**Background**

Builders of small drill rigs, carriers and work platforms need a ready-made rubber track undercarriage chassis to bolt under their own machines. They buy it bare, under yearly supply agreements. One base must therefore suit several upper machines, and its wearing parts must be replaceable from stock. We fabricate welded steel undercarriages, about 1,500 sets a year in all sizes. This size should sell 150 a year at a middle price.

**Goals**

- Carry 3,000 kg, centred on the mounting face.
- Travel at 2.5 km/h, climb a 60 % slope laden and turn on the spot.
- Stay parked on that slope when oil pressure is lost.
- Press on the ground with no more than 55 kPa, laden.
- Survive a rock that lifts one side, and a 40 mm stone caught between track and wheel.
- Allow track tension to be set by hand from outside, and a track to be changed on site.

**Constraints**

- Length up to 2,150 mm, width up to 1,600 mm, mass up to 850 kg.
- The upper machine's deck passes over everything at 600 mm above ground.
- The mounting face is at most 400 mm above ground. It takes eight M16 bolts, 209 mm either side of the centre line, at 276 and 464 mm ahead of and behind the middle.
- At least 160 mm of clear height under the middle, over a width of 700 mm.
- The upper machine supplies 220 bar and 40 L/min to each side. Its hoses need two G1/2 ports and one G1/4 case drain a side, to ISO 228, reached from between the tracks. There is no electrical supply.
- Work is outdoors in mud, water and grit.
- Our saws make straight cuts only, and the press brake's ram fouls deep, narrow sections.

## Design

### What the ground does to it

The pieces add up to about 750 kg, which is the specified mass and the one in the load cases. Laden weight is (750 + 3,000) × 9.81 = 36.8 kN, or 18.4 kN a side.

- **Slope:** 36.8 × sin 31° = 18.9 kN, plus 10 % of the weight for rolling, is 22.6 kN.
- **Rock:** a whole side on one roller, at an assumed 3 g, is 55 kN.
- **Skid:** 0.6 × 18.4 = 11 kN sideways on one wheel.

### Track and wheel sizes

Ground pressure, speed and deck height settle the running gear. I take a stock track 280 mm wide with 40 links of 106 mm. The sprocket has 14 teeth, which puts the track's steel cord at 236 mm radius. The idler's cord radius is 226 mm, and the wheel centres are 1,394 mm apart. Three rollers a side, 322 mm apart, carry about 6 kN each.

| Choice | Option | Result |
|---|---|---|
| Track width | 230 mm | 57 kPa: too high |
| | 250 mm | 53 kPa: a payload 30 mm to one side uses up the margin |
| | **280 mm** | 47 kPa |
| Sprocket | 12 teeth | 2.1 km/h on 40 L/min: too slow |
| | 16 teeth | 602 mm high: hits the deck |
| | **14 teeth** | 2.5 km/h, 534 mm high |
| Side frame | Closed box above the rollers | Two brackets for each roller, and the tension spring sits at least 11 mm above the idler's axle |
| | Three plates welded to a U | Two seams of 1.2 m a side, which pull the walls out of true |
| | **One folded channel, open below** | No corner seams; rollers held at both ends |
| Roller seat | Closed bores | A 217 mm shaft cannot enter between walls 204 mm apart |
| | Plain ends, clamped | Friction 2 × 78 × 0.15 = 23 kN against 55: slips |
| | **Spigots in open slots** | Steel bears on steel |

### Pull, holding and the drive's seat

Each side has a bought travel drive: a 27 cm³ piston motor, a 50:1 planetary gearbox and a spring-applied brake. Torque is 220 bar × 27.07 cm³ / 2π × 50 × 0.85 = 4,030 Nm.

| Duty, each track | Needed | Available |
|---|---|---|
| 60 % slope | 11.3 kN × 0.236 m = 2,670 Nm | 4,030 Nm |
| Spot turn, friction 0.6 | 8.5 kN × 0.236 m = 2,010 Nm | 4,030 Nm |
| Parking on the slope | 9.5 kN × 0.236 m = 2,240 Nm | 110 Nm × 50 = 5,500 Nm |

The relief valves open at 245 bar, or 4,490 Nm. On the frame's 220 mm bolt circle that is 41 kN. Twelve M12 screws at 50 kN each hold 90 kN by friction. At full recoil and forward pull the track presses the hub's bearings with 47 + 17 = 64 kN, and the drive's supplier must confirm that load.

The drive plate lies 86 mm inboard of the track's middle. A rolled guard rim and a web make it a box, so that the offset does not twist it. An end plate and a stay lead the load into the side beam.

### A frame open toward the ground

The side beam is 7.94 mm plate, 220 mm wide and 250 mm deep. Walls this deep would foul the brake's ram at a square fold, so each corner takes two strikes with an 8 mm flat between.

With the side resting on sprocket and idler at 3 g, the moment at the middle roller is 9.0 kNm. The section there, less its slots and the service window, has 152 cm³: 59 MPa nominal, and roughly 210 MPa estimated at the slot's crown. The window stands high, which leaves 88 mm of wall over that slot.

The idler's slot in the top leaves the beam's front end as two prongs. With the idler fully forward, a skid bends one of them sideways: 11 kN × 279 mm = 3.07 kNm / 20.4 cm³ = 150 MPa. The side's weight and the skid's tilt add about 41. The slot's corners, of 40 mm radius, raise this some 1.5 times, to 287 MPa, against a yield of 345 in the 19.05 mm doubler. Corners of 15 mm and a 7.94 mm doubler would see peaks near 500.

Two box tubes, 139.7 × 152.4 × 4.76 mm, join the sides. Each mounting plate brings 7.4 kN at 386 mm from the track's middle: 2.8 kNm / 119 cm³ = 24 MPa, or 72 at 3 g. The tubes are sawn square, so a wedge fills the gap at each folded corner.

Over the guide horns, plates across the channel stay 135 mm or more above ground. The horns still pass 17 mm below when a stone lifts the rubber onto the walls.

### Rollers that cannot slip

Each 24.6 mm spigot bears on 6 mm of wall: 27,500 N / (24.6 × 6) = 186 MPa, or 291 with the whole load on one tread, against a yield of 355. An M16 screw at each end only keeps the roller in and takes side thrust. Rollers and idlers turn in oil on bronze bushes behind floating face seals, which suits mud.

### Keeping the track tight

Full pull in reverse puts 2 × 17 = 34 kN on the idler. The spring has 476 N/mm and is fitted 73 mm short: 35 kN, only 2 % more, which tension in the slack run can use up. After 25 mm of recoil it gives 47 kN, which is 293 bar on the 45 mm ram.

A 40 mm stone lengthens the track's path by about 30 mm, so the idler retreats 15. A rigid screw adjuster would have to stretch the cord by 0.7 % instead.

Grease from a hand gun moves the idler 30 mm forward for wear. Letting it out gives 55 mm back for changing a track.

### Pieces, materials and processes

| Pieces | Material | Process, and what it asks |
|---|---|---|
| Side beams | S355 | Laser cut with slots, folded in four strikes |
| Mounting, end, drive, floor, cradle and yoke plates; web, stay, rim, doubler, bulkhead | S355 | Laser cut; rim rolled; drive plate bored after welding |
| Crossbeams, wedges, guide bars, yoke arms | S355 stock | Sawn straight; arms then milled |
| Access cover | S235 | Laser cut |
| Sprocket, idler wheel, roller shell | 42CrMo4 | Sand cast with draft and fillets; seats machined, wear faces hardened |
| Roller shaft, idler axle | 42CrMo4 | Turned, hardened, ground |
| Collar, spring seat, tie rod, ram, cylinder, gland | C45 | Turned; ram chromed |
| Recoil spring | Spring steel | Coiled, hardened, preset |

At 150 sets, cutting and folding need no dies of their own, and 300 to 900 castings a year pay for patterns. The sprocket's teeth stay as cast, with 3 mm or more clear at each flank.

Tracks, drives, bushes, seals, screws and grease valves are bought. The chassis has no cables or hoses of its own. The ports face forward, just inboard of the tracks.

### Assembly and service

1. Weld the drive bracket, then machine its seat.
2. Weld the inserts and the bracket into each channel, join the sides with the crossbeams, and paint.
3. Put in the drives from outboard, bolt them from inboard, and add the sprockets.
4. Lift finished rollers into their slots from below.
5. Slide idler and spring pack in from the front.
6. Lever the track on, screw in the grease valve through its window, pump grease and fit the cover.

The grease valve stays behind its window over the whole adjustment.

### Check against the brief

| Target | Verdict |
|---|---|
| 3,000 kg | Met by calculation: at 3 g, 72 MPa in the crossbeams and about 210 at a roller's slot, against 355; proof load to be tested |
| 2.5 km/h | To be tested: 2.6 in theory, 2.5 with 5 % leakage, a figure the drive's supplier must state |
| 60 % slope, spot turn, parking | Met by calculation: 2,670 and 2,010 of 4,030 Nm, and 2,240 of 5,500 |
| 55 kPa | Met: 47 on average; at most 53 at the front, as the load stands 33 mm ahead of the tracks' middle |
| Rock under one side | To be tested: the corner of the idler's slot stays below yield by estimate, at 287 MPa. The drive bracket's stress, and the crossbeams' twist with one track's end lifted, must first be worked out |
| 40 mm stone | To be tested: 15 of 25 mm used |
| Tension set from outside, track change on site | To be tested |
| Length, width | Met: 1,953 with the idler fully forward, and 1,440 mm |
| 850 kg | To be weighed: 750 specified |
| Deck at 600 mm | Met: 537 as a lug's corner passes the top |
| Mounting face and bolts | Met: 348 mm high, pattern as given |
| 160 mm clear height | Met: 183 |
| Ports | Met: two G1/2 and one G1/4 a side, facing forward between the tracks |
| No electrical supply | Met: oil and springs do all the work |
| Mud, water and grit | To be tested |
| Saw and press brake | Saw met: straight cuts. Brake not shown: the double folds must be drawn against the ram's profile |
| Wearing parts from stock | Track, sprocket, rollers and idler come off without cutting a weld; the list of spares to stock is still to be made |
| Middle price | Not costed; to be done before release |

Weak spots, all still open:

- The peak of 287 MPa at the corner of the idler's slot, with a side's weight and a skid on a fully extended idler, is an estimate. The corner needs strain gauges and a fatigue test.
- At 3 g on the middle roller's outer tread alone, the slot's crown will bed in locally. A pad to thicken the wall there must be worked out.
- The spring's preload is only 2 % above full pull in reverse, so tension in the slack run can already move the idler a little. At relief pressure the idler sees 38 kN, and the spring gives about 7 mm. It needs more preload and, with 740 of some 800 MPa used at full recoil, a thicker bar.
- The spring's life under repeated full strokes is unproven, and must be calculated for that bar.

design.py (build123d, millimetres) builds the pieces and their assembly, and ends with product, the parts list, where each made piece names the folder of its shop programs. Its other words: bodies: what moves as one, the first standing still; joins: how the copies of a body hold; joints: a tree, each at 0 in the pose drawn; stops: copies that meet at the end of a range; couples: gears, screws, belts and cables; rolls: how it runs on the floor; springs: their two ends; order: each copy with the way it comes from, and how far; show: about six seconds of the product at work; along: threaded on before the wire is fixed; carries: the load of its use; yearly: how many are made in a year; spec: the ratings, loads, sizes and flows of such a product; drives: what moves each axis; tools: tool points with their payload. Part 1 of 3:

FILE: design.py
"""Rubber track undercarriage, 3 t class. x across, y forward (the drives are at the rear), z up."""
import math

from build123d import *


# Rubber track; heights count outward from its steel cord
TRACK_W, PITCH, LINKS = 280, 106, 40
LUG_TOP, PAD_TOP, BACK, INSIDE = 31, 14, 9, -22
EDGE_OUT, EDGE_IN, CROWN_W, PATH_W = 4, -5, 120, 176
HOLE_W, CORE_L, CORE_FOOT_L = 36, 48, 27  # a forged core between two holes: its length at the cord, and on the inside
HEAD_X, HEAD_W, HEAD_L, HEAD_R = 29, 22, 50, 8
BAR_END, BAR_L, BAR_SLANT, LUG_FLARE = 110, 28, 19, 17
SIPES, SIPE_PITCH, SIPE_W, SIPE_DEPTH, PAD_SIPE_X = 7, 10, 2, 1, 8  # the fine ribbing of lugs and pads
SEAM_LINKS, SEAM_W, SEAM_H = (-0.5, -1.5), 1.5, 0.8  # left by the mould's joints
HORN_X, HORN_W, HORN_L, HORN_TIP = 19, 23, 44, -50  # guide horns of the forged cores

# Where the wheels stand; the idler takes up the track's length
GAUGE, TEETH, SPROCKET_Y, IDLER_CORD_R = 1160, 14, -730, 226
SPROCKET_CORD_R = TEETH * PITCH / math.tau
SPROCKET_Z, IDLER_Z = LUG_TOP + SPROCKET_CORD_R, LUG_TOP + IDLER_CORD_R
RUN = (LINKS * PITCH - math.pi * (SPROCKET_CORD_R + IDLER_CORD_R)) / 2
CENTRES = RUN - (SPROCKET_Z - IDLER_Z) ** 2 / RUN
FALL = 2 * math.atan((SPROCKET_Z - IDLER_Z) / CENTRES)  # of the top run, toward the idler
IDLER_Y = SPROCKET_Y + CENTRES
ROLLER_D, ROLLER_PITCH, ROLLER_MID_Y = 138, 322, -10
ROLLER_Z = LUG_TOP - INSIDE + ROLLER_D / 2
ROLLER_YS = [ROLLER_MID_Y + k * ROLLER_PITCH for k in (-1, 0, 1)]

# Welded frame
THIN, MEDIUM, THICK = 7.94, 12.7, 19.05  # plate
CROSS_W, CROSS_H, CROSS_T, CROSS_R, CROSS_Y = 139.7, 152.4, 4.76, 12.7, 370
BEAM_W, BEAM_TOP, BEAM_BOTTOM, BEAM_BEND_R = 220, 335, 85, 18
BEAM_FACET = 8  # each corner is struck twice with this flat between, so that the deep walls clear the brake's ram
BEAM_INSIDE, BEAM_REAR, CROSS_L = BEAM_W - 2 * THIN, -CROSS_Y - CROSS_W / 2, GAUGE - BEAM_W
CROSS_Z = BEAM_TOP - CROSS_H / 2
BEAM_FRONT, SHOULDER_Z, NOSE_Y, NOSE_TOP, NOSE_BOTTOM, CHIN_Y, NOSE_R = 735, 303, 785, 280, 170, 600, 30
SLOT_W, SLOT_Y, SLOT_R = 84, 375, 40
DOUBLER_W, DOUBLER_REAR, DOUBLER_FRONT = 156, 340, 715
MOUNT_W, MOUNT_L, MOUNT_X, MOUNT_HOLE_X, MOUNT_HOLE_PITCH, MOUNT_HOLE_D = 90, 236, 194, 209, 188, 18
END_IN, END_OUT, END_TOP = 158, 114, 337
RIM_R, RIM_T, RIM_IN, RIM_W, RIM_FALL, RIM_RISE = 160, 6.35, 148, 100, 21, 2
DRIVE_PLATE_T, DRIVE_SEAT_D, WEB_X, WEB_HOLE_R = 15.88, 248, -56, 128  # the seat is faced to MEDIUM after welding; web and stay stand in one plane
ARM_L = BEAM_REAR - MEDIUM - SPROCKET_Y  # from the drive's axis to the end plate
JIG_HOLES = [(ARM_L - 20, -120), (ARM_L - 20, 40), (-139, 0)]  # hold the drive plate in the welding jig and on the mill
COVER_L, COVER_H, COVER_T, COVER_Y, COVER_Z, COVER_PITCH = 236, 160, 3.04, -60, 228, 204
WINDOW_L, WINDOW_H, WINDOW_Z = 164, 52, 248  # at the grease valve's height, over a deep strip of wall for the middle roller
ROLLER_SLOT_W, ROLLER_SLOT_LEAD, VENT_D = 25, 3, 16
FLOOR_L, FLOOR_T, WEDGE_T, SNIPE, ROLLER_GAP = 150, 4.76, 19.05, 25, 6
# What crosses the channel is arched over the track: when a stone lifts the rubber onto the walls' edges, the guide horns still pass 17 below
ARCH_Z, ARCH_TOP_W, ARCH_W, RELIEF_Z, RELIEF_W = 135, 80, 96, 100, 180
CRADLE_T, CRADLE_DIP_Z, CRADLE_DIP_W, BULKHEAD_LEG_W, BULKHEAD_LEG_Z = 9.53, 172, 40, 22, 170
WELD_GAP = 0.3  # at each wall near the top; lower down the jig draws the walls onto the plates between them
INSERT_W, FLOOR_YS = BEAM_INSIDE - 2 * WELD_GAP, [y + ROLLER_PITCH / 2 for y in ROLLER_YS[:-1]]
CRADLE_YS = [FLOOR_YS[-1] + FLOOR_L / 2 + CRADLE_T, ROLLER_YS[-1] + ROLLER_D / 2 + ROLLER_GAP + CRADLE_T]  # their front faces
BULKHEAD_Y = BEAM_REAR + CROSS_W + (THICK - CROSS_T) / 2  # its front face; it backs the rear crossbeam's front wall

# Travel drive, bought complete; lengths count outboard from the track's middle
FRAME_SPIGOT, FRAME_PCD, FRAME_BOLTS, FRAME_FACE = 180, 220, 12, -80
DRUM_D, DRUM_END, HUB_PCD, HUB_BOLTS, HUB_FACE, FLANGE_T = 220, 140, 250, 12, -10, 18
SPIGOT_PLAY, DRIVE_HOLE_D = 0.08, 13.5
SPIGOT_L, PAINT_ROOM = 18, 0.5  # both spigots are bare lands; the painted drum and motor case lie under them, and pass the bores
CASE_END, BODY_END, BLOCK_END, BLOCK_W, BLOCK_H = -122, -146, -186, 88, 168
PORT_D, PORT_PITCH, PORT_Y, PORT_DEPTH, BODY_SCREW_R, BODY_SCREW_ANGLES = 21, 25.4 / 14, 46, 16, 75, (46, 134, 226, 314)  # ports G1/2 to ISO 228
DRAIN_D, DRAIN_PITCH, DRAIN_X, DRAIN_DEPTH = 13.2, 25.4 / 19, -66, 13  # case drain G1/4 to ISO 228
BLOCK_MIDDLE, SPOOL_D, SPOOL_L, SPOOL_ROOM, SPOOL_POCKET, SPOOL_NECK = (BODY_END + BLOCK_END) / 2, 16, 124, 142, 18, (22, 38)
CHECK_X, CHECK_SEAT_Z, CHECK_SEAT_D, CHECK_D, CHECK_BALL_D, CHECK_PLUG_L = -20, -154, 8, 14, 11, 8
RELIEF_END, RELIEFS, CARTRIDGE_D, CARTRIDGE_L, CARTRIDGE_WAIST = 74, ((-14, BODY_END - 4), (30, BODY_END - 2)), 16, 48, 38  # the bosses' end and (y, z)
LID_D, LID_Z, PLUG_CIRCLE = 200, 118, 152
MODULE, RING_TEETH, SUN_1, SUN_2, PLANETS = 2, 90, 12, 18, 3
PLANET_1, PLANET_2 = (RING_TEETH - SUN_1) // 2, (RING_TEETH - SUN_2) // 2
ORBIT_1, ORBIT_2 = MODULE * (SUN_1 + PLANET_1) / 2, MODULE * (SUN_2 + PLANET_2) / 2
RATIO = (1 + RING_TEETH / SUN_1) * (1 + RING_TEETH / SUN_2) - 1  # 50, reversing
STAGE_1_Z, STAGE_1_W, PIN_1_D, STAGE_2_Z, STAGE_2_W, PIN_2_D, NEEDLE_D = 90, 20, 24, 35.5, 35, 30, 4
SPINDLE_D, HUB_SEAT_D, HUB_BEARING_W, HUB_BEARING_ZS, SPINDLE_END = 140, 175, 18, (-32, 0), 35
PISTONS, PISTON_D, PISTON_CIRCLE, SWASH, SWASH_D, SWASH_Z = 9, 16, 60, 14, 94, -20
BALL_D, GUIDE_BALL_D, SLIPPER_H = 11, 38, 8
BALL_Z = SWASH_Z - SLIPPER_H / math.cos(math.radians(SWASH))
CASE_BORE, CASE_FLOOR, BARREL_D, BARREL_Z, BARREL_L = 118, 0, 84, -117, 64
# Parking brake: 5 kN of spring on four wet faces hold 110 N m at the motor, and 24 bar on the piston's step lift it
BRAKE_Z, BRAKE_BORE, BRAKE_PISTON_L, BRAKE_STEP, BRAKE_ROOM, BRAKE_FEED = -78, 106, 34, 14, 4, (-46, -46)
DISC_T, DISC_D, DISC_BORE, DISC_TAB_R, TAB_W, PLATE_TABS, BRAKE_CORD = 2.5, 100, 88, 39.5, 8, 6, 2.5
DISPLACEMENT = PISTONS * math.pi / 4 * PISTON_D**2 * PISTON_CIRCLE * math.tan(math.radians(SWASH)) / 1000  # 27 cm3
WORKING_BAR, RELIEF_BAR, EFFICIENCY, TOP_SPEED = 220, 245, 0.85, 2.5e6 / 3600  # 2.5 km/h in mm/s

# Sprocket
TOOTH_W, TOOTH_TIP, TOOTH_TIP_L, TOOTH_L, TOOTH_FOOT_L = 26, 13, 28, 49, 56  # the teeth are left as cast; a core lies on the root, 3 or more clear of each flank
SPROCKET_RIM_R, SPROCKET_WEB, SPROCKET_HUB_R, SPROCKET_HUB_T = 207, 12, 140, 18
WEB_HOLES, WEB_HOLE_D, WEB_HOLE_CIRCLE = 7, 8, 338  # hold the casting on the mill

# Rollers and idlers turn in oil on the same bronze bushes, behind the same floating face seals
BUSH_BORE, BUSH_D, BUSH_L, BUSH_FLANGE_D, BUSH_FLANGE_T, BUSH_FIT, JOURNAL_D = 35, 41, 30, 47, 3, 0.03, 34.92  # 30 MPa on the idler's worse bush in a pivot turn
SLEEVE_D, SLEEVE_L, END_FLOAT = 43, 22, 0.2  # a hardened sleeve takes the thrust from each bush to its collar
SEAL_BORE, SEAL_D, SEAL_L, RAMP_D, RAMP_END_D, RAMP_L = 45, 58, 21, 61.6, 58.6, 9  # the ramps are the seal maker's, 10 degrees
COLLAR_D, COLLAR_BORE, COLLAR_T, COLLAR_BACK_D, COLLAR_FIT, WHEEL_HUB_D = 69.85, 30, 10, 50, 0.04, 76
HUB_INSET = COLLAR_T + SEAL_L - RAMP_L  # from a collar's back to the hub's end
RECESS_L = COLLAR_T + SLEEVE_L + END_FLOAT + BUSH_FLANGE_T - HUB_INSET
OIL_HOLE, OIL_CROSS_D, OIL_CROSS_DEPTH, FILLER_D, FILLER_PITCH, FILLER_L = (9, 86), 4, 83.5, 10, 1, 8  # filled through one end of the shaft

# Roller
ROLLER_SHIM = 0.5  # chosen at each end, to suit the welded walls
ROLLER_SHAFT_L = BEAM_INSIDE - 2 * ROLLER_SHIM  # between its shoulders
ROLLER_SPIGOT_L, ROLLER_SPIGOT_PLAY = 7, 0.4  # a spigot at each end bears in the wall's slot, and stops short of the washer
ROLLER_SPIGOT_D, ROLLER_END = ROLLER_SLOT_W - ROLLER_SPIGOT_PLAY, ROLLER_SHAFT_L / 2 + ROLLER_SPIGOT_L
ROLLER_HOLE_D, ROLLER_SHIM_BORE, ROLLER_WASHER_D, ROLLER_WASHER_T = 17, 26, 40, 6  # the washer is a heavy one, to DIN 7349, and bridges the slot
ROLLER_L = ROLLER_SHAFT_L - 2 * HUB_INSET
TREAD_IN, TREAD_OUT, TREAD_T, DISH_Z, WAIST_D, WAIST_L = 46, 72, 9, 55, 60, 80
ROLLER_BOLT_HOLE, ROLLER_FILLER_DEPTH = (14, 39, 16, 31), 45

# Idler and yoke
IDLER_R, RIB_W, TREAD_W, FLANK_R, FLANK_W, FLANK_T = IDLER_CORD_R + INSIDE, 32, 27, IDLER_CORD_R + HORN_TIP - 2, 56, 9
IDLER_WEB, IDLER_WEB_ROOT, IDLER_WEB_R, IDLER_HOLES, IDLER_HOLE_D, IDLER_HOLE_CIRCLE = 10, 22, 86, 6, 60, 238
AXLE_L, AXLE_PLAY, AXLE_FLAT, FLAT_W, IDLER_FILLER_DEPTH = 200, 0.05, 13, 12, 1
YOKE_ARM_W, YOKE_ARM_H, YOKE_REACH, YOKE_NOSE, YOKE_T, YOKE_PLATE_H, YOKE_BOLT_PITCH = 19.05, 57.15, 270, 32, 19.05, 116, 28
YOKE_BOLT_HOLE, YOKE_HOLE_D, YOKE_BEVEL = (8.5, 26, 10, 20), 11, 5  # the bevels pass the guide bars' fillet welds
GUIDE_W, GUIDE_H, GUIDE_PLAY, WALL_PLAY = 22.225, 12.7, 1.5, 2  # play on each side, for faces that are left as welded
GUIDE_L, GUIDE_Z = BEAM_FRONT - CRADLE_YS[0] + CRADLE_T, (YOKE_ARM_H + GUIDE_H) / 2 + GUIDE_PLAY
YOKE_W = BEAM_INSIDE - 2 * WALL_PLAY
YOKE_INSIDE, YOKE_ARM_X, YOKE_Y = YOKE_W - 2 * YOKE_ARM_W, (YOKE_W - YOKE_ARM_W) / 2, IDLER_Y - YOKE_REACH
IDLER_HUB_L = YOKE_INSIDE - 2 * HUB_INSET

# Tensioner
ADJUST, TAKE_UP, RECOIL = 55, 30, 25  # back to fit the track, forward as it wears, back against the spring
# Rated pull in reverse puts 34 kN on the idler. The spring has 476 N/mm: 35 kN fitted, and 47 kN at the end of the recoil, which is GREASE_BAR on the ram.
# It moves only under a shock; its shear stress is then 740 MPa, of some 800 that EN 13906-1 allows a hot-coiled, tempered spring of this bar
SPRING_WIRE, SPRING_D, SPRING_COILS, SPRING_L, SPRING_FREE, GREASE_BAR = 25.4, 127, 8.5, 320, 393, 300
SPRING_PRESET_L = SPRING_L - RECOIL - 7  # it is preset to just past the end of the recoil, and never pressed solid
SEAT_D, SEAT_T, SEAT_SPIGOT_D, SEAT_L, SEAT_BORE = 114.3, 10, 74, 25, 30.5
ROD_D, ROD_NECK_D, ROD_THREAD, ROD_THREAD_END, ROD_IN_BASE, ROD_PAST_PLATE = 38.1, 30, 24, 6, 32, 37
TOMMY_D, TOMMY_Z = 10, 60  # a bar through the tie rod holds it while the cylinder is tightened
RAM_D, RAM_HEAD_L, RAM_SHANK_D, RAM_PLAY, RAM_GROOVE_Z, RAM_GROOVE_D, RAM_GROOVE_W, BACKUP_T = 45, 36, 32, 0.1, 7, 39.4, 6.5, 1.5
PILOT_D, PILOT_L, CENTRE_DEPTH, SOCKET_BORE, SOCKET_D = 14, 40, 3, 18, 28  # the ram's ball end rocks in a countersink of the bulkhead, and its pilot finds the hole
GLAND_THREAD, GLAND_PITCH, GLAND_THREAD_L, GLAND_RELIEF, GLAND_L, GLAND_HEAD_L, SPANNER_HOLE = 50, 1.5, 19, 4, 34, 16, (6, 5)
CYLINDER_D, CYLINDER_BASE = 60.325, 85
CYLINDER_L = CYLINDER_BASE + ADJUST + RAM_HEAD_L + TAKE_UP + GLAND_L
WIPER_D, WIPER_W, VALVE_Z, VALVE_FLAT, VALVE_FLAT_L, VALVE_THREAD, VALVE_PITCH, VALVE_SHANK = 42, 7, 68, 26, 28, 16, 1.5, 18
# Holes as drill and depth, then thread and depth
VALVE_HOLE, SUMP, ROD_HOLE = (14.5, 25, VALVE_THREAD, 19.5), (18, 17), (21, ROD_IN_BASE + 16, ROD_THREAD, ROD_IN_BASE + 6)
SPRING_FRONT = YOKE_Y - YOKE_T - SEAT_T
SPRING_REAR = SPRING_FRONT - SPRING_L
CYLINDER_Y = SPRING_REAR - SEAT_T
RAM_Y = CYLINDER_Y - CYLINDER_BASE - ADJUST
RAM_L = RAM_Y - BULKHEAD_Y + SOCKET_D / 2 - RAM_SHANK_D * math.sqrt(0.5)  # to the middle of its ball


def half_section(points):
    """The (r, z) outline of a round piece."""
    with BuildSketch(Plane.XZ) as section:
        Polygon(*points, align=None)
    return section.sketch


def ring_section(bore, outside, z0, z1):
    return half_section([(bore / 2, z0), (outside / 2, z0), (outside / 2, z1), (bore / 2, z1)])


def both_ends(points):
    """A half outline, completed across its second axis' zero."""
    return [*points, *((a, -b) for a, b in reversed(points))]


def both_sides(points):
    """A half outline, completed across its first axis' zero."""
    return [*points, *((-a, b) for a, b in reversed(points))]


def corners_at(sketch, points):
    return [v for v in sketch.vertices() if any(math.dist((v.X, v.Y), p) < 0.01 for p in points)]


def polar(r, degrees):
    return r * math.cos(math.radians(degrees)), r * math.sin(math.radians(degrees))


def drilled(d, depth, tap_d=0, tap_depth=0, point=118):
    """The (r, z) outline of a blind hole, down from z = 0; a thread stands at its major diameter."""
    mouth = [(tap_d / 2, 0), (tap_d / 2, -tap_depth), (d / 2, -tap_depth)] if tap_d else [(d / 2, 0)]
    return [(0, 0), *mouth, (d / 2, -depth), (0, -depth - d / 2 / math.tan(math.radians(point / 2)))]


def blind_hole(*sizes, **more):
    with BuildPart() as hole:
        revolve(half_section(drilled(*sizes, **more)), Axis.Z)
    return hole.part


# ---------------------------------------------------------------- track

def on_track(s):
    """The place s along the cord, forward from the sprocket's top: x across, y along, z outward."""
    s = (s - SPROCKET_CORD_R * FALL) % (LINKS * PITCH)
    for length, y, z, r, start, bends in (
        (CENTRES, SPROCKET_Y, SPROCKET_Z, SPROCKET_CORD_R, FALL, False),
        (IDLER_CORD_R * (math.pi - FALL), IDLER_Y, IDLER_Z, IDLER_CORD_R, FALL, True),
        (CENTRES, IDLER_Y, IDLER_Z, IDLER_CORD_R, math.pi, False),
        (math.inf, SPROCKET_Y, SPROCKET_Z, SPROCKET_CORD_R, math.pi, True),
    ):
        if s <= length:
            return Pos(0, y, z) * Rot(X=-math.degrees(start + bends * s / r)) * Pos(0, 0 if bends else s, r)
        s -= length


def oblong(x0, x1, length, z, slant=0):
    """A level face from x0 to x1; a slanted one swings about the lug's head."""
    rise = lambda x: (x - HEAD_X - HEAD_W) * math.tan(math.radians(slant))
    return Face(Wire.make_polygon([(x, rise(x) + way * length / 2, z) for x, way in ((x0, -1), (x1, -1), (x1, 1), (x0, 1))]))


def core_side(link, way):
    """The front or rear face of a link's core, from inside outward. A core is rigid: it is the same on the straights and round the wheels."""
    below = INSIDE - 9
    side = [(CORE_L + (CORE_FOOT_L - CORE_L) * below / INSIDE, below), (CORE_L, 0), (CORE_L, PAD_TOP + 4)]
    return [(on_track(link * PITCH) * Pos(0, way * length / 2, z)).position for length, z in side]


def track_lug():
    head_x, head_end = HEAD_X + HEAD_W / 2, HEAD_X + HEAD_W
    with BuildPart() as lug:
        with BuildSketch(Pos(head_x + 0.5, 0, -2)):
            RectangleRounded(HEAD_W + 22, HEAD_L + 28, 2 * HEAD_R)
        with BuildSketch(Pos(head_x, 0, LUG_TOP)):
            RectangleRounded(HEAD_W, HEAD_L, HEAD_R)
        loft(ruled=True)
        loft([oblong(HEAD_X + 5, TRACK_W / 2 - 1, BAR_L + 2 * LUG_FLARE, -3, BAR_SLANT), oblong(head_end - 5, BAR_END, BAR_L, LUG_TOP, BAR_SLANT)], ruled=True)
        with BuildSketch(Plane.XZ):
            with Locations([(head_x + k * SIPE_PITCH + 4 * (k > 0), LUG_TOP) for k in range(SIPES)]):
                Polygon((0, -SIPE_DEPTH), (SIPE_W, SIPE_DEPTH), (-SIPE_W, SIPE_DEPTH), align=None)
        extrude(amount=HEAD_L, both=True, mode=Mode.SUBTRACT)
    return lug.part


def make_rubber_track():
    """Rubber, forged cores and steel cord are one vulcanised body."""
    lug = track_lug()
    with BuildPart() as horn:
        loft([oblong(HORN_X + 4, HORN_X + HORN_W - 5, HORN_L - 14, HORN_TIP), oblong(HORN_X, HORN_X + HORN_W, HORN_L, INSIDE + 3)], ruled=True)
    back = [(TRACK_W / 2, EDGE_OUT), (CROWN_W / 2, BACK), (HOLE_W / 2, BACK)]
    sipe = [(PAD_SIPE_X + SIPE_W / 2, PAD_TOP), (PAD_SIPE_X, PAD_TOP - SIPE_DEPTH), (PAD_SIPE_X - SIPE_W / 2, PAD_TOP)]
    with BuildSketch(Plane.XZ) as section:
        Polygon(*both_sides([(PATH_W / 2, INSIDE), (TRACK_W / 2, EDGE_IN), *back, (HOLE_W / 2, PAD_TOP), *sipe]), align=None)
    with BuildPart() as seam:
        with BuildSketch(Plane.XZ):
            Polygon(*both_sides([(TRACK_W / 2 - 2, 0), (TRACK_W / 2 - 2, EDGE_OUT + SEAM_H), (CROWN_W / 2, BACK + SEAM_H)]), align=None)
        extrude(amount=SEAM_W / 2, both=True)
    holes = [Face(Wire.make_polygon([*core_side(k, 1), *reversed(core_side(k + 1, -1))])) for k in range(LINKS)]
    with BuildPart() as track:
        s = SPROCKET_CORD_R * FALL
        for y, z, r, wrap in ((IDLER_Y, IDLER_Z, IDLER_CORD_R, math.pi - FALL), (SPROCKET_Y, SPROCKET_Z, SPROCKET_CORD_R, math.pi + FALL)):
            extrude(on_track(s) * section.sketch, amount=CENTRES, dir=Plane(on_track(s)).y_dir)
            revolve(on_track(s + CENTRES) * section.sketch, Axis((0, y, z), (-1, 0, 0)), math.degrees(wrap))
            s += CENTRES + r * wrap
        with Locations([on_track(k * PITCH) for k in SEAM_LINKS]):
            add(seam.part)
        extrude(Pos(-HOLE_W / 2) * Sketch(holes), amount=HOLE_W, dir=(1, 0, 0), mode=Mode.SUBTRACT)
        with Locations([on_track(k * PITCH) * Rot(Z=turn) for k in range(LINKS) for turn in (0, 180)]):
            add([lug, horn.part])
    return track.part


# ---------------------------------------------------------------- welded frame

def wall_outline():
    """The side beam's wall below its bend, as (y, z), from the rear round the nose."""
    return [(BEAM_REAR, BEAM_BOTTOM), (CHIN_Y, BEAM_BOTTOM), (NOSE_Y, NOSE_BOTTOM), (NOSE_Y, NOSE_TOP), (BEAM_FRONT, SHOULDER_Z)]


def roller_slot():
    """Open below, with a lead-in; its crown rests on the spigot of the roller's shaft. As (y, z) from the roller's y."""
    r, centre = ROLLER_SLOT_W / 2, ROLLER_Z - ROLLER_SPIGOT_PLAY / 2
    with BuildSketch() as slot:
        Polygon(*both_sides([(r + ROLLER_SLOT_LEAD, BEAM_BOTTOM), (r, BEAM_BOTTOM + ROLLER_SLOT_LEAD), (r, centre)]), align=None)
        with Locations((0, centre)):
            Circle(r)
    return slot.sketch


def wall_openings(outer):
    """The slots and holes that are cut in the outer or the inner wall, as (y, z)."""
    with BuildSketch() as openings:
        with Locations([(y, 0) for y in ROLLER_YS]):
            add(roller_slot())
        if outer:
            with Locations((COVER_Y, WINDOW_Z)):
                RectangleRounded(WINDOW_L, WINDOW_H, 20)
        else:  # the crossbeams breathe and drain through these
            with Locations((0, BEAM_TOP - CROSS_H + CROSS_T + VENT_D / 2)), GridLocations(2 * CROSS_Y, 0, 2, 1):
                Circle(VENT_D / 2)
    return openings.sketch


def idler_slot():
    with BuildSketch() as slot:
        with Locations((0, SLOT_Y)):
            RectangleRounded(SLOT_W, 2 * (NOSE_Y - SLOT_Y), SLOT_R, align=(Align.CENTER, Align.MIN))
    return slot.sketch


def corner_size(radius):
    """How far a corner of two bends reaches along the top and down the wall."""
    return radius + BEAM_FACET * math.sqrt(0.5)


def facet_leg(radius):
    """How far from the sharp corner the flat between the two bends would meet the top and the wall."""
    return corner_size(radius) - radius * math.tan(math.radians(22.5))


def channel_outline(width, top, radius):
    leg = facet_leg(radius)
    corners = both_sides([(width / 2, top - leg), (width / 2 - leg, top)])
    with BuildSketch() as outline:
        Polygon((width / 2, 0), *corners, (-width / 2, 0), align=None)
        fillet(corners_at(outline, corners), radius)
    return outline.sketch


def make_side_beam(side):
    """One folded channel, open below; its outer wall is toward side."""
    with BuildPart() as beam:
        with BuildSketch(Plane.XZ.offset(-BEAM_REAR)):
            add(channel_outline(BEAM_W, BEAM_TOP, BEAM_BEND_R + THIN))
            add(channel_outline(BEAM_INSIDE, BEAM_TOP - THIN, BEAM_BEND_R), mode=Mode.SUBTRACT)
        extrude(amount=BEAM_REAR - NOSE_Y)
        with BuildSketch(Plane.YZ) as profile:
            Polygon(*wall_outline(), (BEAM_FRONT, BEAM_TOP + 1), (BEAM_REAR, BEAM_TOP + 1), align=None)
            fillet(corners_at(profile, wall_outline()[1:4]), NOSE_R)
        extrude(amount=BEAM_W, both=True, mode=Mode.INTERSECT)
        extrude(Pos(Z=BEAM_TOP) * idler_slot(), amount=-THIN, mode=Mode.SUBTRACT)
        for way in (1, -1):
            extrude(Plane.YZ * wall_openings(way == side), amount=BEAM_W, dir=(way, 0, 0), mode=Mode.SUBTRACT)
        with BuildSketch(Plane.YZ):  # M8, for the cover
            with Locations((COVER_Y, COVER_Z)), GridLocations(COVER_PITCH, 0, 2, 1):
                Circle(4)
        extrude(amount=side * BEAM_W, mode=Mode.SUBTRACT)
    return beam.part


def make_side_beam_left():
    return make_side_beam(-1)


def make_side_beam_right():
    return make_side_beam(1)


def make_crossbeam():
    with BuildPart() as tube:
        with BuildSketch(Plane.YZ):
            RectangleRounded(CROSS_W, CROSS_H, CROSS_R)
            RectangleRounded(CROSS_W - 2 * CROSS_T, CROSS_H - 2 * CROSS_T, CROSS_R - CROSS_T, mode=Mode.SUBTRACT)
        extrude(amount=CROSS_L / 2, both=True)
    return tube.part


def make_corner_wedge():
    """Lies on the side beam's corner and carries the crossbeam's top across it, flush; the saw cannot cope the tube"""
    leg = facet_leg(BEAM_BEND_R + THIN)
    with BuildPart() as wedge:
        with BuildSketch(Plane.XZ):
            Polygon((0, -WEDGE_T / 2), (leg - WEDGE_T, -WEDGE_T / 2), (leg, WEDGE_T / 2), (0, WEDGE_T / 2), align=None)
        extrude(amount=CROSS_W / 2, both=True)
    return wedge.part


def make_mounting_plate():
    """The upper machine bolts on with M16, through holes to ISO 273."""
    with BuildPart() as plate:
        with BuildSketch():
            RectangleRounded(MOUNT_W, MOUNT_L, 3)
            with Locations((MOUNT_HOLE_X - MOUNT_X, 0)), GridLocations(0, MOUNT_HOLE_PITCH, 1, 2):
                Circle(MOUNT_HOLE_D / 2, mode=Mode.SUBTRACT)
        extrude(amount=MEDIUM)
    return plate.part


def track_arch():
    """The way of the lower run through a plate across the channel, as (x, z)"""
    half = [(RELIEF_W / 2, RELIEF_Z), (ARCH_W / 2, RELIEF_Z), (ARCH_TOP_W / 2, ARCH_Z)]
    with BuildSketch() as arch:
        Polygon(*both_sides([(BEAM_INSIDE / 2, 0), (BEAM_INSIDE / 2, BEAM_BOTTOM), *half]), align=None)
        fillet(corners_at(arch, both_sides(half)), 10)
    return arch.sketch


def make_end_plate():
    with BuildPart() as plate:
        with BuildSketch():
            with Locations(((END_OUT - END_IN) / 2, (END_TOP + BEAM_BOTTOM) / 2)):
                RectangleRounded(END_OUT + END_IN, END_TOP - BEAM_BOTTOM, 4)
            add(track_arch(), mode=Mode.SUBTRACT)
        extrude(amount=MEDIUM / 2, both=True)
    return plate.part


def rim_leg(r, slope):
    """How long a tangent of the circle r is, that closes in at this slope, up to the end plate."""
    return (ARM_L - r * math.sin(math.radians(slope))) / math.cos(math.radians(slope))


def teardrop(r, leg_r):
    """The line round the drive at radius r, x forward; its legs end where those of leg_r meet the end plate."""
    top, bottom = Vector(polar(r, 90 - RIM_FALL)), Vector(polar(r, RIM_RISE - 90))
    with BuildLine() as line:
        Line(top + Vector(polar(rim_leg(leg_r, RIM_FALL), -RIM_FALL)), top)
        ThreePointArc(top, (-r, 0), bottom)
        Line(bottom, bottom + Vector(polar(rim_leg(leg_r, RIM_RISE), RIM_RISE)))
    return line.wire()


def inside_rim():
    edge = teardrop(RIM_R - RIM_T, RIM_R - RIM_T)
    with BuildSketch() as face:
        with BuildLine():
            add(edge)
            Line(edge @ 0, edge @ 1)
        make_face()
    return face.sketch


def make_drive_plate():
    """Bored, faced and drilled once it is welded to rim, web and end plate."""
    with BuildPart() as plate:
        with BuildSketch():
            add(inside_rim())
            Circle(FRAME_SPIGOT / 2, mode=Mode.SUBTRACT)  # H8, for the drive's spigot
        extrude(amount=DRIVE_PLATE_T / 2, both=True)
        with Locations(Pos(Z=DRIVE_PLATE_T / 2), Pos(Z=-DRIVE_PLATE_T / 2)):  # seats for the drive's flange and the screws' heads
            Cylinder(DRIVE_SEAT_D / 2, DRIVE_PLATE_T - MEDIUM, mode=Mode.SUBTRACT)
        chamfer(plate.edges().filter_by(GeomType.CIRCLE).filter_by(lambda e: abs(e.radius - FRAME_SPIGOT / 2) < 0.01), 1)
        with PolarLocations(FRAME_PCD / 2, FRAME_BOLTS, 90):
            Hole(DRIVE_HOLE_D / 2)
        with Locations(JIG_HOLES):
            Hole(WEB_HOLE_D / 2)
    return plate.part


def make_drive_web():
    """Makes a box of drive plate and rim, behind the sprocket, so that pull and skid do not twist them; the drive's flange passes its fork"""
    with BuildPart() as web:
        with BuildSketch():
            add(inside_rim())
            Circle(WEB_HOLE_R, mode=Mode.SUBTRACT)
            Polygon((0, 0), *(polar(2 * RIM_R, angle) for angle in (90 - RIM_FALL, 135, 225, 270 + RIM_RISE)), align=None, mode=Mode.SUBTRACT)
        extrude(amount=RIM_T / 2, both=True)
    return web.part


def make_drive_stay():
    """Carries the drive web's load on, from the end plate over the rear roller to the bulkhead; as (y, z)"""
    top, front, r = BEAM_TOP - THIN, BULKHEAD_Y - THICK, ROLLER_D / 2 + ROLLER_GAP
    with BuildPart() as stay:
        with BuildSketch() as outline:
            Polygon((BEAM_REAR, ROLLER_Z), (ROLLER_YS[0], ROLLER_Z), (ROLLER_YS[0], ROLLER_Z + r), (front, ROLLER_Z + r), (front, top), (BEAM_REAR, top), align=None)
            chamfer(corners_at(outline, [(front, top), (BEAM_REAR, top)]), 10)
            with Locations((ROLLER_YS[0], ROLLER_Z)):
                Circle(r, mode=Mode.SUBTRACT)
        extrude(amount=RIM_T / 2, both=True)
    return stay.part


def make_guard_rim():
    outer, inner = teardrop(RIM_R, RIM_R), teardrop(RIM_R - RIM_T, RIM_R)
    with BuildPart() as rim:
        with BuildSketch():
            with BuildLine():
                add([outer, inner])
                Line(outer @ 0, inner @ 0)
                Line(outer @ 1, inner @ 1)
            make_face()
        extrude(amount=RIM_W / 2, both=True)
    return rim.part


def make_idler_doubler():
    with BuildPart() as plate:
        with BuildSketch():
            with Locations((0, (DOUBLER_REAR + DOUBLER_FRONT) / 2)):
                RectangleRounded(DOUBLER_W, DOUBLER_FRONT - DOUBLER_REAR, 6)
            add(idler_slot(), mode=Mode.SUBTRACT)
        extrude(amount=THICK)
    return plate.part


def make_bulkhead():
    """Takes the ram's thrust, above the rear roller; as (x, z), its socket on top"""
    top, half, bottom = BEAM_TOP - THIN, INSERT_W / 2, ROLLER_Z + ROLLER_D / 2 + ROLLER_GAP
    leg = [(half - BULKHEAD_LEG_W - 8, bottom), (half - BULKHEAD_LEG_W, BULKHEAD_LEG_Z), (half, BULKHEAD_LEG_Z)]
    with BuildPart() as plate:
        with BuildSketch() as outline:
            Polygon(*both_sides([*leg, (half, top - SNIPE), (half - SNIPE, top)]), align=None)
            fillet(corners_at(outline, both_sides(leg[:1])), 10)
        extrude(amount=-THICK)
        with Locations((0, IDLER_Z)):
            CounterSinkHole(SOCKET_BORE / 2, SOCKET_D / 2, counter_sink_angle=90)
    return plate.part


def make_floor_plate():
    """Closes the channel between two rollers, so that it does not twist"""
    with BuildPart() as plate:
        with BuildSketch():
            Rectangle(BEAM_INSIDE, FLOOR_L)
        extrude(amount=FLOOR_T)
    return plate.part


def make_cradle_plate():
    """One each side of the front roller. They carry the lower guide bars, space the walls, and keep the channel square behind the front crossbeam; as (x, z)"""
    top, half = IDLER_Z - GUIDE_Z - GUIDE_H / 2, BEAM_INSIDE / 2
    dip = [(half - GUIDE_W, top), (CRADLE_DIP_W / 2, CRADLE_DIP_Z)]
    with BuildPart() as plate:
        with BuildSketch() as outline:
            Polygon(*both_sides([(half, RELIEF_Z + 1), (half, top), *dip]), align=None)
            fillet(corners_at(outline, both_sides(dip[1:])), 30)
            add(track_arch(), mode=Mode.SUBTRACT)
        extrude(amount=CRADLE_T)
    return plate.part


def make_guide_bar():
    """Fillet welded to the wall above and below, against a gauge block"""
    with BuildPart() as bar:
        with BuildSketch(Plane.XZ):
            Rectangle(GUIDE_W, GUIDE_H)
        extrude(amount=GUIDE_L / 2, both=True)
    return bar.part


def make_access_cover():
    with BuildPart() as cover:
        with BuildSketch():
            RectangleRounded(COVER_L, COVER_H, 8)
            with GridLocations(COVER_PITCH, 0, 2, 1):
                Circle(4.5, mode=Mode.SUBTRACT)
        extrude(amount=COVER_T)
    return cover.part


# ---------------------------------------------------------------- sprocket, rollers, idler

def cast_hole(d):
    """A hole through a web, drafted both ways from the parting."""
    with BuildPart() as hole:
        revolve(half_section([(0, -15), (d / 2 + 1.5, -15), (d / 2, 0), (d / 2 + 1.5, 15), (0, 15)]), Axis.Z)
    return hole.part


def sprocket_outline(inset):
    """The teeth, drawn in by inset for the pattern's draft; a gap is on top."""
    root = SPROCKET_CORD_R + INSIDE - inset
    foot, waist, tip = ((length / 2 - inset) for length in (TOOTH_FOOT_L, TOOTH_L, TOOTH_TIP_L))
    flank = [Vector(math.sqrt(root**2 - foot**2), foot), Vector(SPROCKET_CORD_R - inset / 2, waist), Vector(SPROCKET_CORD_R + TOOTH_TIP - inset, tip)]
    with BuildSketch() as outline:
        with BuildLine():
            for k in range(TEETH):
                turn = lambda p, way=1, on=0: Vector(p.X, way * p.Y).rotate(Axis.Z, (k + on) * 360 / TEETH)
                ThreePointArc(*(turn(p, -1) for p in flank))
                Line(turn(flank[2], -1), turn(flank[2]))
                ThreePointArc(*(turn(p) for p in reversed(flank)))
                RadiusArc(turn(flank[0]), turn(flank[0], -1, 1), -root)
        make_face()
        fillet(outline.vertices(), 6)
    return outline.sketch


def sprocket_blank():
    """What is left as cast, solid in the middle."""
    with BuildPart() as wheel:
        loft([Pos(Z=-TOOTH_W / 2) * sprocket_outline(0.6), sprocket_outline(0), Pos(Z=TOOTH_W / 2) * sprocket_outline(0.6)], ruled=True)
        for way, face in ((-1, -HUB_FACE), (1, SPROCKET_HUB_T + HUB_FACE)):
            dish = [(0, face), (SPROCKET_HUB_R, face), (SPROCKET_HUB_R + 14, SPROCKET_WEB / 2), (SPROCKET_RIM_R - 14, SPROCKET_WEB / 2), (SPROCKET_RIM_R, TOOTH_W / 2), (SPROCKET_RIM_R, TOOTH_W), (0, TOOTH_W)]
            revolve(half_section([(r, way * z) for r, z in dish]), Axis.Z, mode=Mode.SUBTRACT)
    return wheel.part


def make_sprocket():
    with BuildPart() as wheel:
        add(sprocket_blank())
        r, back = DRUM_D / 2, HUB_FACE + SPROCKET_HUB_T  # H8, on the drum
        revolve(half_section([(0, HUB_FACE), (r + 1, HUB_FACE), (r, HUB_FACE + 1), (r, back), (0, back)]), Axis.Z, mode=Mode.SUBTRACT)
        with PolarLocations(HUB_PCD / 2, HUB_BOLTS):
            Hole(DRIVE_HOLE_D / 2)
        with PolarLocations(WEB_HOLE_CIRCLE / 2, WEB_HOLES, 90):
            Hole(WEB_HOLE_D / 2)
    return wheel.part


def seal_ramp(mouth):
    """The seat of a floating seal's rubber ring as (r, z), down from its mouth."""
    return [(RAMP_D / 2 + 0.5, mouth), (RAMP_D / 2, mouth - 0.5), (RAMP_END_D / 2, mouth - RAMP_L)]


def hub_bore(end):
    """Half of a wheel's bore as (r, z), from its end inward: the seal's ramp, the floor under the bush's flange, the bush's seat."""
    r, floor = (BUSH_D - BUSH_FIT) / 2, end - RECESS_L
    return [*seal_ramp(end), (RAMP_END_D / 2, floor), (r + 0.8, floor), (r, floor - 0.8)]


def roller_outside(stock=0):
    """Half of the shell as (r, z), from its end over hub, dish and tread to the waist; stock lies on the end and the tread."""
    r, hub, under = ROLLER_D / 2, WHEEL_HUB_D / 2, ROLLER_D / 2 - TREAD_T
    tread = [(r + stock - 0.6, TREAD_OUT), (r + stock, TREAD_IN)] if stock else [(r - 1, TREAD_OUT), (r, TREAD_OUT - 1), (r, TREAD_IN + 1), (r - 1, TREAD_IN)]
    return [(hub - stock / 20, ROLLER_L / 2 + stock), (hub + 1.2, DISH_Z), (under - 1.2, DISH_Z), (under, TREAD_OUT), *tread, (r - 2, TREAD_IN), (WAIST_D / 2, WAIST_L / 2)]


def roller_blank(stock=0):
    """The shell, solid in the middle."""
    half = roller_outside(stock)
    with BuildPart() as shell:
        with BuildSketch(Plane.XZ) as section:
            Polygon(*both_ends([(0, half[0][1]), *half]), align=None)
            fillet(corners_at(section, both_ends([*half[1:3], half[-1]])), 5)
        revolve(axis=Axis.Z)
    return shell.part


def make_roller_shell():
    with BuildPart() as shell:  # its treads run on the rubber outside the guide horns
        add(roller_blank())
        revolve(half_section(both_ends([(0, ROLLER_L / 2), *hub_bore(ROLLER_L / 2)])), Axis.Z, mode=Mode.SUBTRACT)
    return shell.part


def collar_seat(back):
    """A shaft as (r, z), from just inside a collar's back to the journal."""
    r, journal, shoulder = (COLLAR_BORE + COLLAR_FIT) / 2, JOURNAL_D / 2, back - COLLAR_T
    return [(r, back - 1), (r, shoulder), (journal - 0.4, shoulder), (journal, shoulder - 1)]


def oil_way(end, filler_depth):
    """In from a shaft's end past the filler plug, and out between the bushes."""
    with BuildPart() as way:
        with Locations((0, 0, end)):
            add(blind_hole(*OIL_HOLE, FILLER_D, filler_depth + FILLER_L + 2))
        with BuildSketch(Plane.XZ):
            with Locations((0, end - OIL_CROSS_DEPTH)):
                Circle(OIL_CROSS_D / 2)
        extrude(amount=JOURNAL_D)
    return way.part


def roller_spigot():
    """As (r, z), from the shaft's end to its shoulder."""
    r = ROLLER_SPIGOT_D / 2
    return [(r - 0.5, ROLLER_END), (r, ROLLER_END - 0.5), (r, ROLLER_SHAFT_L / 2)]


def roller_shaft_end():
    """Half of the shaft as (r, z), from the spigot's shoulder inward."""
    seat = collar_seat(ROLLER_SHAFT_L / 2)
    return [(seat[0][0] - 0.5, ROLLER_SHAFT_L / 2), *seat]


def make_roller_shaft():
    oil = oil_way(ROLLER_END, ROLLER_FILLER_DEPTH)
    with BuildPart() as shaft:
        revolve(half_section(both_ends([(0, ROLLER_END), *roller_spigot(), *roller_shaft_end()])), Axis.Z)
        with Locations(Pos(Z=ROLLER_END), Rot(X=180) * Pos(Z=ROLLER_END)):
            add(blind_hole(*ROLLER_BOLT_HOLE), mode=Mode.SUBTRACT)
            add(blind_hole(ROLLER_HOLE_D, ROLLER_SPIGOT_L), mode=Mode.SUBTRACT)  # the thread begins behind the spigot
        add(oil, mode=Mode.SUBTRACT)
    return shaft.part


def collar_outline():
    """The inside from the seal's mouth and the outside from the back, as (r, z); z points at the wheel."""
    r = COLLAR_BORE / 2
    return [*seal_ramp(COLLAR_T + RAMP_L), (r + 0.5, COLLAR_T), (r, COLLAR_T - 0.5), (r, 0)], [(COLLAR_BACK_D / 2, 0), (COLLAR_D / 2, COLLAR_T)]


def make_end_collar():
    """Pressed oil-tight onto the shaft; it holds the standing half of a seal, and passes the wheel's thrust to the wall or yoke"""
    inside, outside = collar_outline()
    with BuildPart() as collar:
        revolve(half_section([*inside, *outside, (COLLAR_D / 2, COLLAR_T + RAMP_L)]), Axis.Z)
    return collar.part

def idler_blank(stock=0):
    """The wheel, solid in the middle; the rib runs between the guide horns. Stock lies on the hub's ends and the tread."""
    hub, end, under = WHEEL_HUB_D / 2, IDLER_HUB_L / 2, FLANK_R - FLANK_T
    half = [(hub - stock / 20, end + stock), (hub + (end - IDLER_WEB_ROOT / 2) / 20, IDLER_WEB_ROOT / 2), (IDLER_WEB_R, IDLER_WEB / 2), (under - 6, IDLER_WEB / 2),
            (under, FLANK_W / 2), (FLANK_R - 0.5, FLANK_W / 2), (FLANK_R, RIB_W / 2), (IDLER_R, TREAD_W / 2)]
    crown = [(IDLER_R + stock - 0.5, TREAD_W / 2 - 0.3), (IDLER_R + stock, 0.5)] if stock else []
    with BuildPart() as wheel:
        with BuildSketch(Plane.XZ) as section:
            Polygon(*both_ends([(0, end + stock), *half, *crown]), align=None)
            fillet(corners_at(section, both_ends(half[1:4:2])), 10)
            fillet(corners_at(section, both_ends(half[4:7])), 3)
        revolve(axis=Axis.Z)
        with PolarLocations(IDLER_HOLE_CIRCLE / 2, IDLER_HOLES):
            add(cast_hole(IDLER_HOLE_D), mode=Mode.SUBTRACT)
    return wheel.part


def make_idler_wheel():
    with BuildPart() as wheel:
        add(idler_blank())
        revolve(half_section(both_ends([(0, IDLER_HUB_L / 2), *hub_bore(IDLER_HUB_L / 2)])), Axis.Z, mode=Mode.SUBTRACT)
        with PolarLocations(IDLER_HOLE_CIRCLE / 2, IDLER_HOLES, 180 / IDLER_HOLES):
            Hole(WEB_HOLE_D / 2)
    return wheel.part


def idler_axle_end():
    """Half of the axle as (r, z), from its end inward."""
    tip, end = (COLLAR_BORE - AXLE_PLAY) / 2, AXLE_L / 2
    return [(tip - 1, end), (tip, end - 1), (tip, YOKE_INSIDE / 2), *collar_seat(YOKE_INSIDE / 2)]


def make_idler_axle():
    oil = oil_way(AXLE_L / 2, IDLER_FILLER_DEPTH)
    with BuildPart() as axle:
        revolve(half_section(both_ends([(0, AXLE_L / 2), *idler_axle_end()])), Axis.Z)
        with Locations((AXLE_FLAT, 0, YOKE_ARM_X), (AXLE_FLAT, 0, -YOKE_ARM_X)):  # flats for the set screws
            Box(10, COLLAR_BORE, FLAT_W, align=(Align.MIN, Align.CENTER, Align.CENTER), mode=Mode.SUBTRACT)
        add(oil, mode=Mode.SUBTRACT)
    return axle.part


def make_yoke_arm():
    """About the idler's axle, x forward and z toward the wheel"""
    with BuildPart() as arm:
        with BuildSketch():
            with Locations(((YOKE_NOSE - YOKE_REACH) / 2, 0)):
                Rectangle(YOKE_REACH + YOKE_NOSE, YOKE_ARM_H)
            Circle(COLLAR_BORE / 2, mode=Mode.SUBTRACT)
        extrude(amount=YOKE_ARM_W / 2, both=True)
        chamfer(arm.edges().filter_by(GeomType.CIRCLE).sort_by(Axis.Z)[-1], 0.8)
        chamfer(arm.edges().filter_by(Axis.X).group_by(Axis.Z)[0], YOKE_BEVEL)
        with BuildSketch(Plane.YZ):  # M10, for the set screw
            Circle(5)
        extrude(amount=YOKE_NOSE, mode=Mode.SUBTRACT)
        with Locations([Pos(-YOKE_REACH, way * YOKE_BOLT_PITCH / 2) * Rot(Y=-90) for way in (-1, 1)]):
            add(blind_hole(*YOKE_BOLT_HOLE), mode=Mode.SUBTRACT)
    return arm.part


def make_yoke_plate():
    """Its ears run between the guide bars"""
    ear, neck = YOKE_ARM_H / 2, BEAM_INSIDE / 2 - GUIDE_W - 3
    with BuildPart() as plate:
        with BuildSketch() as outline:
            Polygon(*both_sides(both_ends([(neck - 25, YOKE_PLATE_H / 2), (neck, ear), (YOKE_W / 2 - YOKE_BEVEL, ear), (YOKE_W / 2, ear - YOKE_BEVEL)])), align=None)
            fillet(outline.vertices(), 3)
            Circle(SEAT_BORE / 2 + 0.25, mode=Mode.SUBTRACT)
        extrude(amount=YOKE_T)
        with GridLocations(2 * YOKE_ARM_X, YOKE_BOLT_PITCH, 2, 2):
            Hole(YOKE_HOLE_D / 2)
    return plate.part


# ---------------------------------------------------------------- tensioner

def make_recoil_spring():
    with BuildPart() as spring:
        revolve(ring_section(SPRING_D - 2 * SPRING_WIRE, SPRING_D, 0, SPRING_L), Axis.Z)
    return spring.part


def spring_seat_outside():
    """As (r, z), from the spigot's end to the back."""
    r = SEAT_SPIGOT_D / 2
    return [(r - 2, SEAT_L), (r, SEAT_L - 2), (r, SEAT_T), (SEAT_D / 2 - 1, SEAT_T), (SEAT_D / 2, SEAT_T - 1), (SEAT_D / 2, 0)]


def make_spring_seat():
    r = SEAT_BORE / 2
    with BuildPart() as seat:
        revolve(half_section([*spring_seat_outside(), (r, 0), (r, SEAT_L - 0.5), (r + 0.5, SEAT_L)]), Axis.Z)
    return seat.part


def tie_rod_ends():
    """Each end as (tip, root of the thread, shoulder), from the cylinder's face. The front shoulder ends the recoil."""
    plate = 2 * SEAT_T + SPRING_L + YOKE_T
    return (-ROD_IN_BASE, 1, SEAT_L), (plate + ROD_PAST_PLATE, plate - 8, plate - YOKE_T - SEAT_L - RECOIL)


def tie_rod_end(tip, root, shoulder):
    """One end as (r, z), from its tip inward. The rear thread ends in a relief; the front one runs out on a plain shank, on which the washer slides when the spring gives."""
    out, r, neck = math.copysign(1, tip), ROD_THREAD / 2, ROD_NECK_D / 2
    foot = [(r, root)] if out > 0 else [(r, root - ROD_THREAD_END), (r - 2.2, root - ROD_THREAD_END), (r - 2.2, root)]
    return [(r - 2, tip), (r, tip - 2 * out), *foot, (neck - 1, root), (neck, root - out), (neck, shoulder), (ROD_D / 2, shoulder)]


def make_tie_rod():
    rear, front = tie_rod_ends()
    with BuildPart() as rod:
        revolve(half_section([(0, rear[0]), *tie_rod_end(*rear), *reversed(tie_rod_end(*front)), (0, front[0])]), Axis.Z)
        with Locations(Plane.YZ * Pos(0, TOMMY_Z)):
            Hole(TOMMY_D / 2)
    return rod.part


def ram_tail():
    """As (r, z), from the pilot's tip to where it meets the ball."""
    r, tip = PILOT_D / 2, RAM_L + PILOT_L
    return [(r - 3, tip), (r, tip - 6), (r, RAM_L + math.sqrt((RAM_SHANK_D / 2) ** 2 - r**2))]


def make_grease_ram():
    """From its face rearward. It stands against the bulkhead, and the cylinder slides on it."""
    r, shank, groove, tip = (RAM_D - RAM_PLAY) / 2, RAM_SHANK_D / 2, RAM_GROOVE_Z + RAM_GROOVE_W, RAM_L + PILOT_L
    with BuildPart() as ram:
        with BuildSketch(Plane.XZ):
            with BuildLine():
                Polyline(*reversed(ram_tail()), (CENTRE_DEPTH * math.tan(math.radians(30)), tip), (0, tip - CENTRE_DEPTH), (0, 0), (r - 1, 0), (r, 3), (r, RAM_GROOVE_Z), (RAM_GROOVE_D / 2, RAM_GROOVE_Z), (RAM_GROOVE_D / 2, groove), (r, groove),
                         (r, RAM_HEAD_L - 0.5), (r - 0.5, RAM_HEAD_L), (shank, RAM_HEAD_L), (shank, RAM_L))
                RadiusArc((shank, RAM_L), ram_tail()[-1], -shank)
            make_face()
        revolve(axis=Axis.Z)
    return ram.part


def cylinder_bore():
    """As (r, z), from the mouth inward: the gland's thread, its relief, the seal's lead-in, bore."""
    r, major, relief = RAM_D / 2, GLAND_THREAD / 2, CYLINDER_L - GLAND_THREAD_L - 1
    floor = relief - GLAND_RELIEF
    return [(major + 0.5, CYLINDER_L), (major, CYLINDER_L - 0.5), (major, relief), (major + 0.2, relief), (major + 0.2, floor), (r + 1.5, floor), (r, floor - 5), (r, CYLINDER_BASE)]


def make_grease_cylinder():
    """From its face on the spring's seat rearward along z; the valve is toward x, and stays behind the window over the whole stroke."""
    with BuildPart() as cylinder:
        revolve(half_section([(0, 0), (CYLINDER_D / 2 - 1, 0), (CYLINDER_D / 2, 1), (CYLINDER_D / 2, CYLINDER_L), *cylinder_bore(), (0, CYLINDER_BASE)]), Axis.Z)
        with Locations((VALVE_FLAT, 0, VALVE_Z)):
            Box(CYLINDER_D, CYLINDER_D, VALVE_FLAT_L, align=(Align.MIN, Align.CENTER, Align.CENTER), mode=Mode.SUBTRACT)
        with Locations(Pos(VALVE_FLAT, 0, VALVE_Z) * Rot(Y=90)):
            add(blind_hole(*VALVE_HOLE), mode=Mode.SUBTRACT)
        with Locations((0, 0, CYLINDER_BASE)):
            add(blind_hole(*SUMP), mode=Mode.SUBTRACT)
        with Locations(Rot(X=180)):
            add(blind_hole(*ROD_HOLE), mode=Mode.SUBTRACT)
    return cylinder.part


def gland_outline():
    """The outside from the nose and the inside from the head, as (r, z) about the cylinder's mouth."""
    nose, major, root, bore, wiper = (RAM_D - RAM_PLAY) / 2, GLAND_THREAD / 2, GLAND_THREAD / 2 - 1.2, (RAM_SHANK_D + RAM_PLAY) / 2, WIPER_D / 2
    return ([(nose - 0.5, -GLAND_L), (nose, 0.5 - GLAND_L), (nose, -GLAND_THREAD_L), (root, -GLAND_THREAD_L), (major, 1.2 - GLAND_THREAD_L), (major, -GLAND_RELIEF), (root, -GLAND_RELIEF), (root, 0), (CYLINDER_D / 2, 0)],
            [(wiper + 0.5, GLAND_HEAD_L), (wiper, GLAND_HEAD_L - 0.5), (wiper, GLAND_HEAD_L - WIPER_W), (bore, GLAND_HEAD_L - WIPER_W), (bore, 0.5 - GLAND_L), (bore + 0.5, -GLAND_L)])


def make_cylinder_gland():
    """Guides the ram's shank, and stops its head at the end of the take-up with the seal 27 inside the bore."""
    outside, inside = gland_outline()
    with BuildPart() as gland:
        revolve(half_section([*outside, (CYLINDER_D / 2, GLAND_HEAD_L), *inside]), Axis.Z)
        with Locations([Rot(Z=turn) * Pos(CYLINDER_D / 2, 0, GLAND_HEAD_L / 2) * Rot(Y=90) for turn in (0, 180)]):  # for a hook spanner
            add(blind_hole(*SPANNER_HOLE), mode=Mode.SUBTRACT)
    return gland.part


# ---------------------------------------------------------------- travel drive, bought; z outboard, y up

def gear_outline(teeth, phase=0, ring=False):
    """Involute teeth in three chords a flank, the first at phase; for a ring, the room inside it."""
    r, base = MODULE * teeth / 2, MODULE * teeth / 2 * math.cos(math.radians(20))
    involute = lambda at: math.sqrt(max(at, base) ** 2 - base**2) / base - math.acos(min(base / at, 1))
    half = lambda at: math.degrees((math.pi * MODULE / 4 + (0.15 if ring else -0.15)) / r + involute(r) - involute(at))
    radii = [r + MODULE * h for h in ((-0.85, 0, 0.5, 1.25) if ring else (-1.25, -0.35, 0.2, 0.9))]
    with BuildSketch() as outline:
        Polygon(*(polar(at, phase + k * 360 / teeth + way * half(at)) for k in range(teeth) for way in (-1, 1) for at in radii[::-way]), align=None)
    return outline.sketch


def gallery(d, *points):
    """An oil passage, cored or drilled, through these points."""
    points = [Vector(p) for p in points]
    return [*(Solid.make_cylinder(d / 2, (b - a).length, Plane(a, z_dir=b - a)) for a, b in zip(points, points[1:])), *(Pos(p) * Solid.make_sphere(0.55 * d) for p in points[1:-1])]


def make_drive_housing():
    """Motor case, frame flange, spindle for the hub, and the posts of the slow planets."""
    spigot, spindle, face = (FRAME_SPIGOT - SPIGOT_PLAY) / 2, SPINDLE_D / 2, FRAME_FACE + FLANGE_T
    case, land = spigot - PAINT_ROOM, FRAME_FACE - SPIGOT_L
    pack, step, room = BRAKE_Z + 5 * DISC_T, BRAKE_Z - BRAKE_STEP + BRAKE_ROOM, BRAKE_Z - BRAKE_STEP + BRAKE_ROOM / 2
    with BuildPart() as housing:
        revolve(half_section([(CASE_BORE / 2, CASE_END), (case - 1, CASE_END), (case, CASE_END + 1), (case, land - 1), (spigot, land), (spigot, FRAME_FACE), (FRAME_PCD / 2 + 12, FRAME_FACE), (FRAME_PCD / 2 + 12, face), (102, face), (102, -48), (96, -48), (96, -58),
                              (76, -58), (76, HUB_BEARING_ZS[0]), (spindle, HUB_BEARING_ZS[0]), (spindle, SPINDLE_END), (14, SPINDLE_END), (14, 27), (21, 27), (21, 17), (26, 17), (26, CASE_FLOOR),
                              (SWASH_D / 2, CASE_FLOOR), (SWASH_D / 2, pack), (DISC_D / 2 + 0.5, pack), (DISC_D / 2 + 0.5, BRAKE_Z + 1), (BRAKE_BORE / 2, BRAKE_Z + 1), (BRAKE_BORE / 2, step), (CASE_BORE / 2, step)]), Axis.Z)
        with BuildSketch(Plane.XY.offset(pack)):  # keyways for the brake's plates
            with PolarLocations(DISC_D / 2, PLATE_TABS):
                Rectangle(5.4, TAB_W)
        extrude(amount=-5 * DISC_T, mode=Mode.SUBTRACT)
        add(gallery(3, (*BRAKE_FEED, CASE_END), (*BRAKE_FEED, room), (0, 0, room)), mode=Mode.SUBTRACT)
        with BuildSketch(Plane.XY.offset(SPINDLE_END)):
            with PolarLocations(ORBIT_2, PLANETS, 90):
                Circle(PIN_2_D / 2)
        extrude(amount=STAGE_2_W + 1)
        with PolarLocations(FRAME_PCD / 2, FRAME_BOLTS, 90):
            Hole(6)
        with Locations([Pos(*polar(BODY_SCREW_R, angle), CASE_END) * Rot(X=180) for angle in BODY_SCREW_ANGLES]):
            add(blind_hole(8, 20), mode=Mode.SUBTRACT)
        with BuildSketch(Plane.XY.offset(CASE_END)):  # cored pockets
            for angle in (0, 90, 180, 270):
                SlotArc(CenterArc((0, 0), 75, angle - 28, 56, mode=Mode.PRIVATE), 14)
        extrude(amount=FRAME_FACE + FLANGE_T - CASE_END - 5, mode=Mode.SUBTRACT)
    return housing.part


def port_places():
    """Two working ports in the block's side, and the spool's bore from its top."""
    return [*(Pos(-BLOCK_W / 2, way * PORT_Y, BLOCK_MIDDLE) * Rot(Y=-90) for way in (-1, 1)), Pos(0, BLOCK_H / 2, BLOCK_MIDDLE) * Rot(X=-90)]


def drain_place():
    return Pos(DRAIN_X, 0, BLOCK_MIDDLE + 2) * Rot(Y=-90)


def check_places():
    return [Pos(CHECK_X, way * PORT_Y) for way in (-1, 1)]


def relief_places():
    return [Pos(RELIEF_END, y, z) * Rot(Y=90) for y, z in RELIEFS]
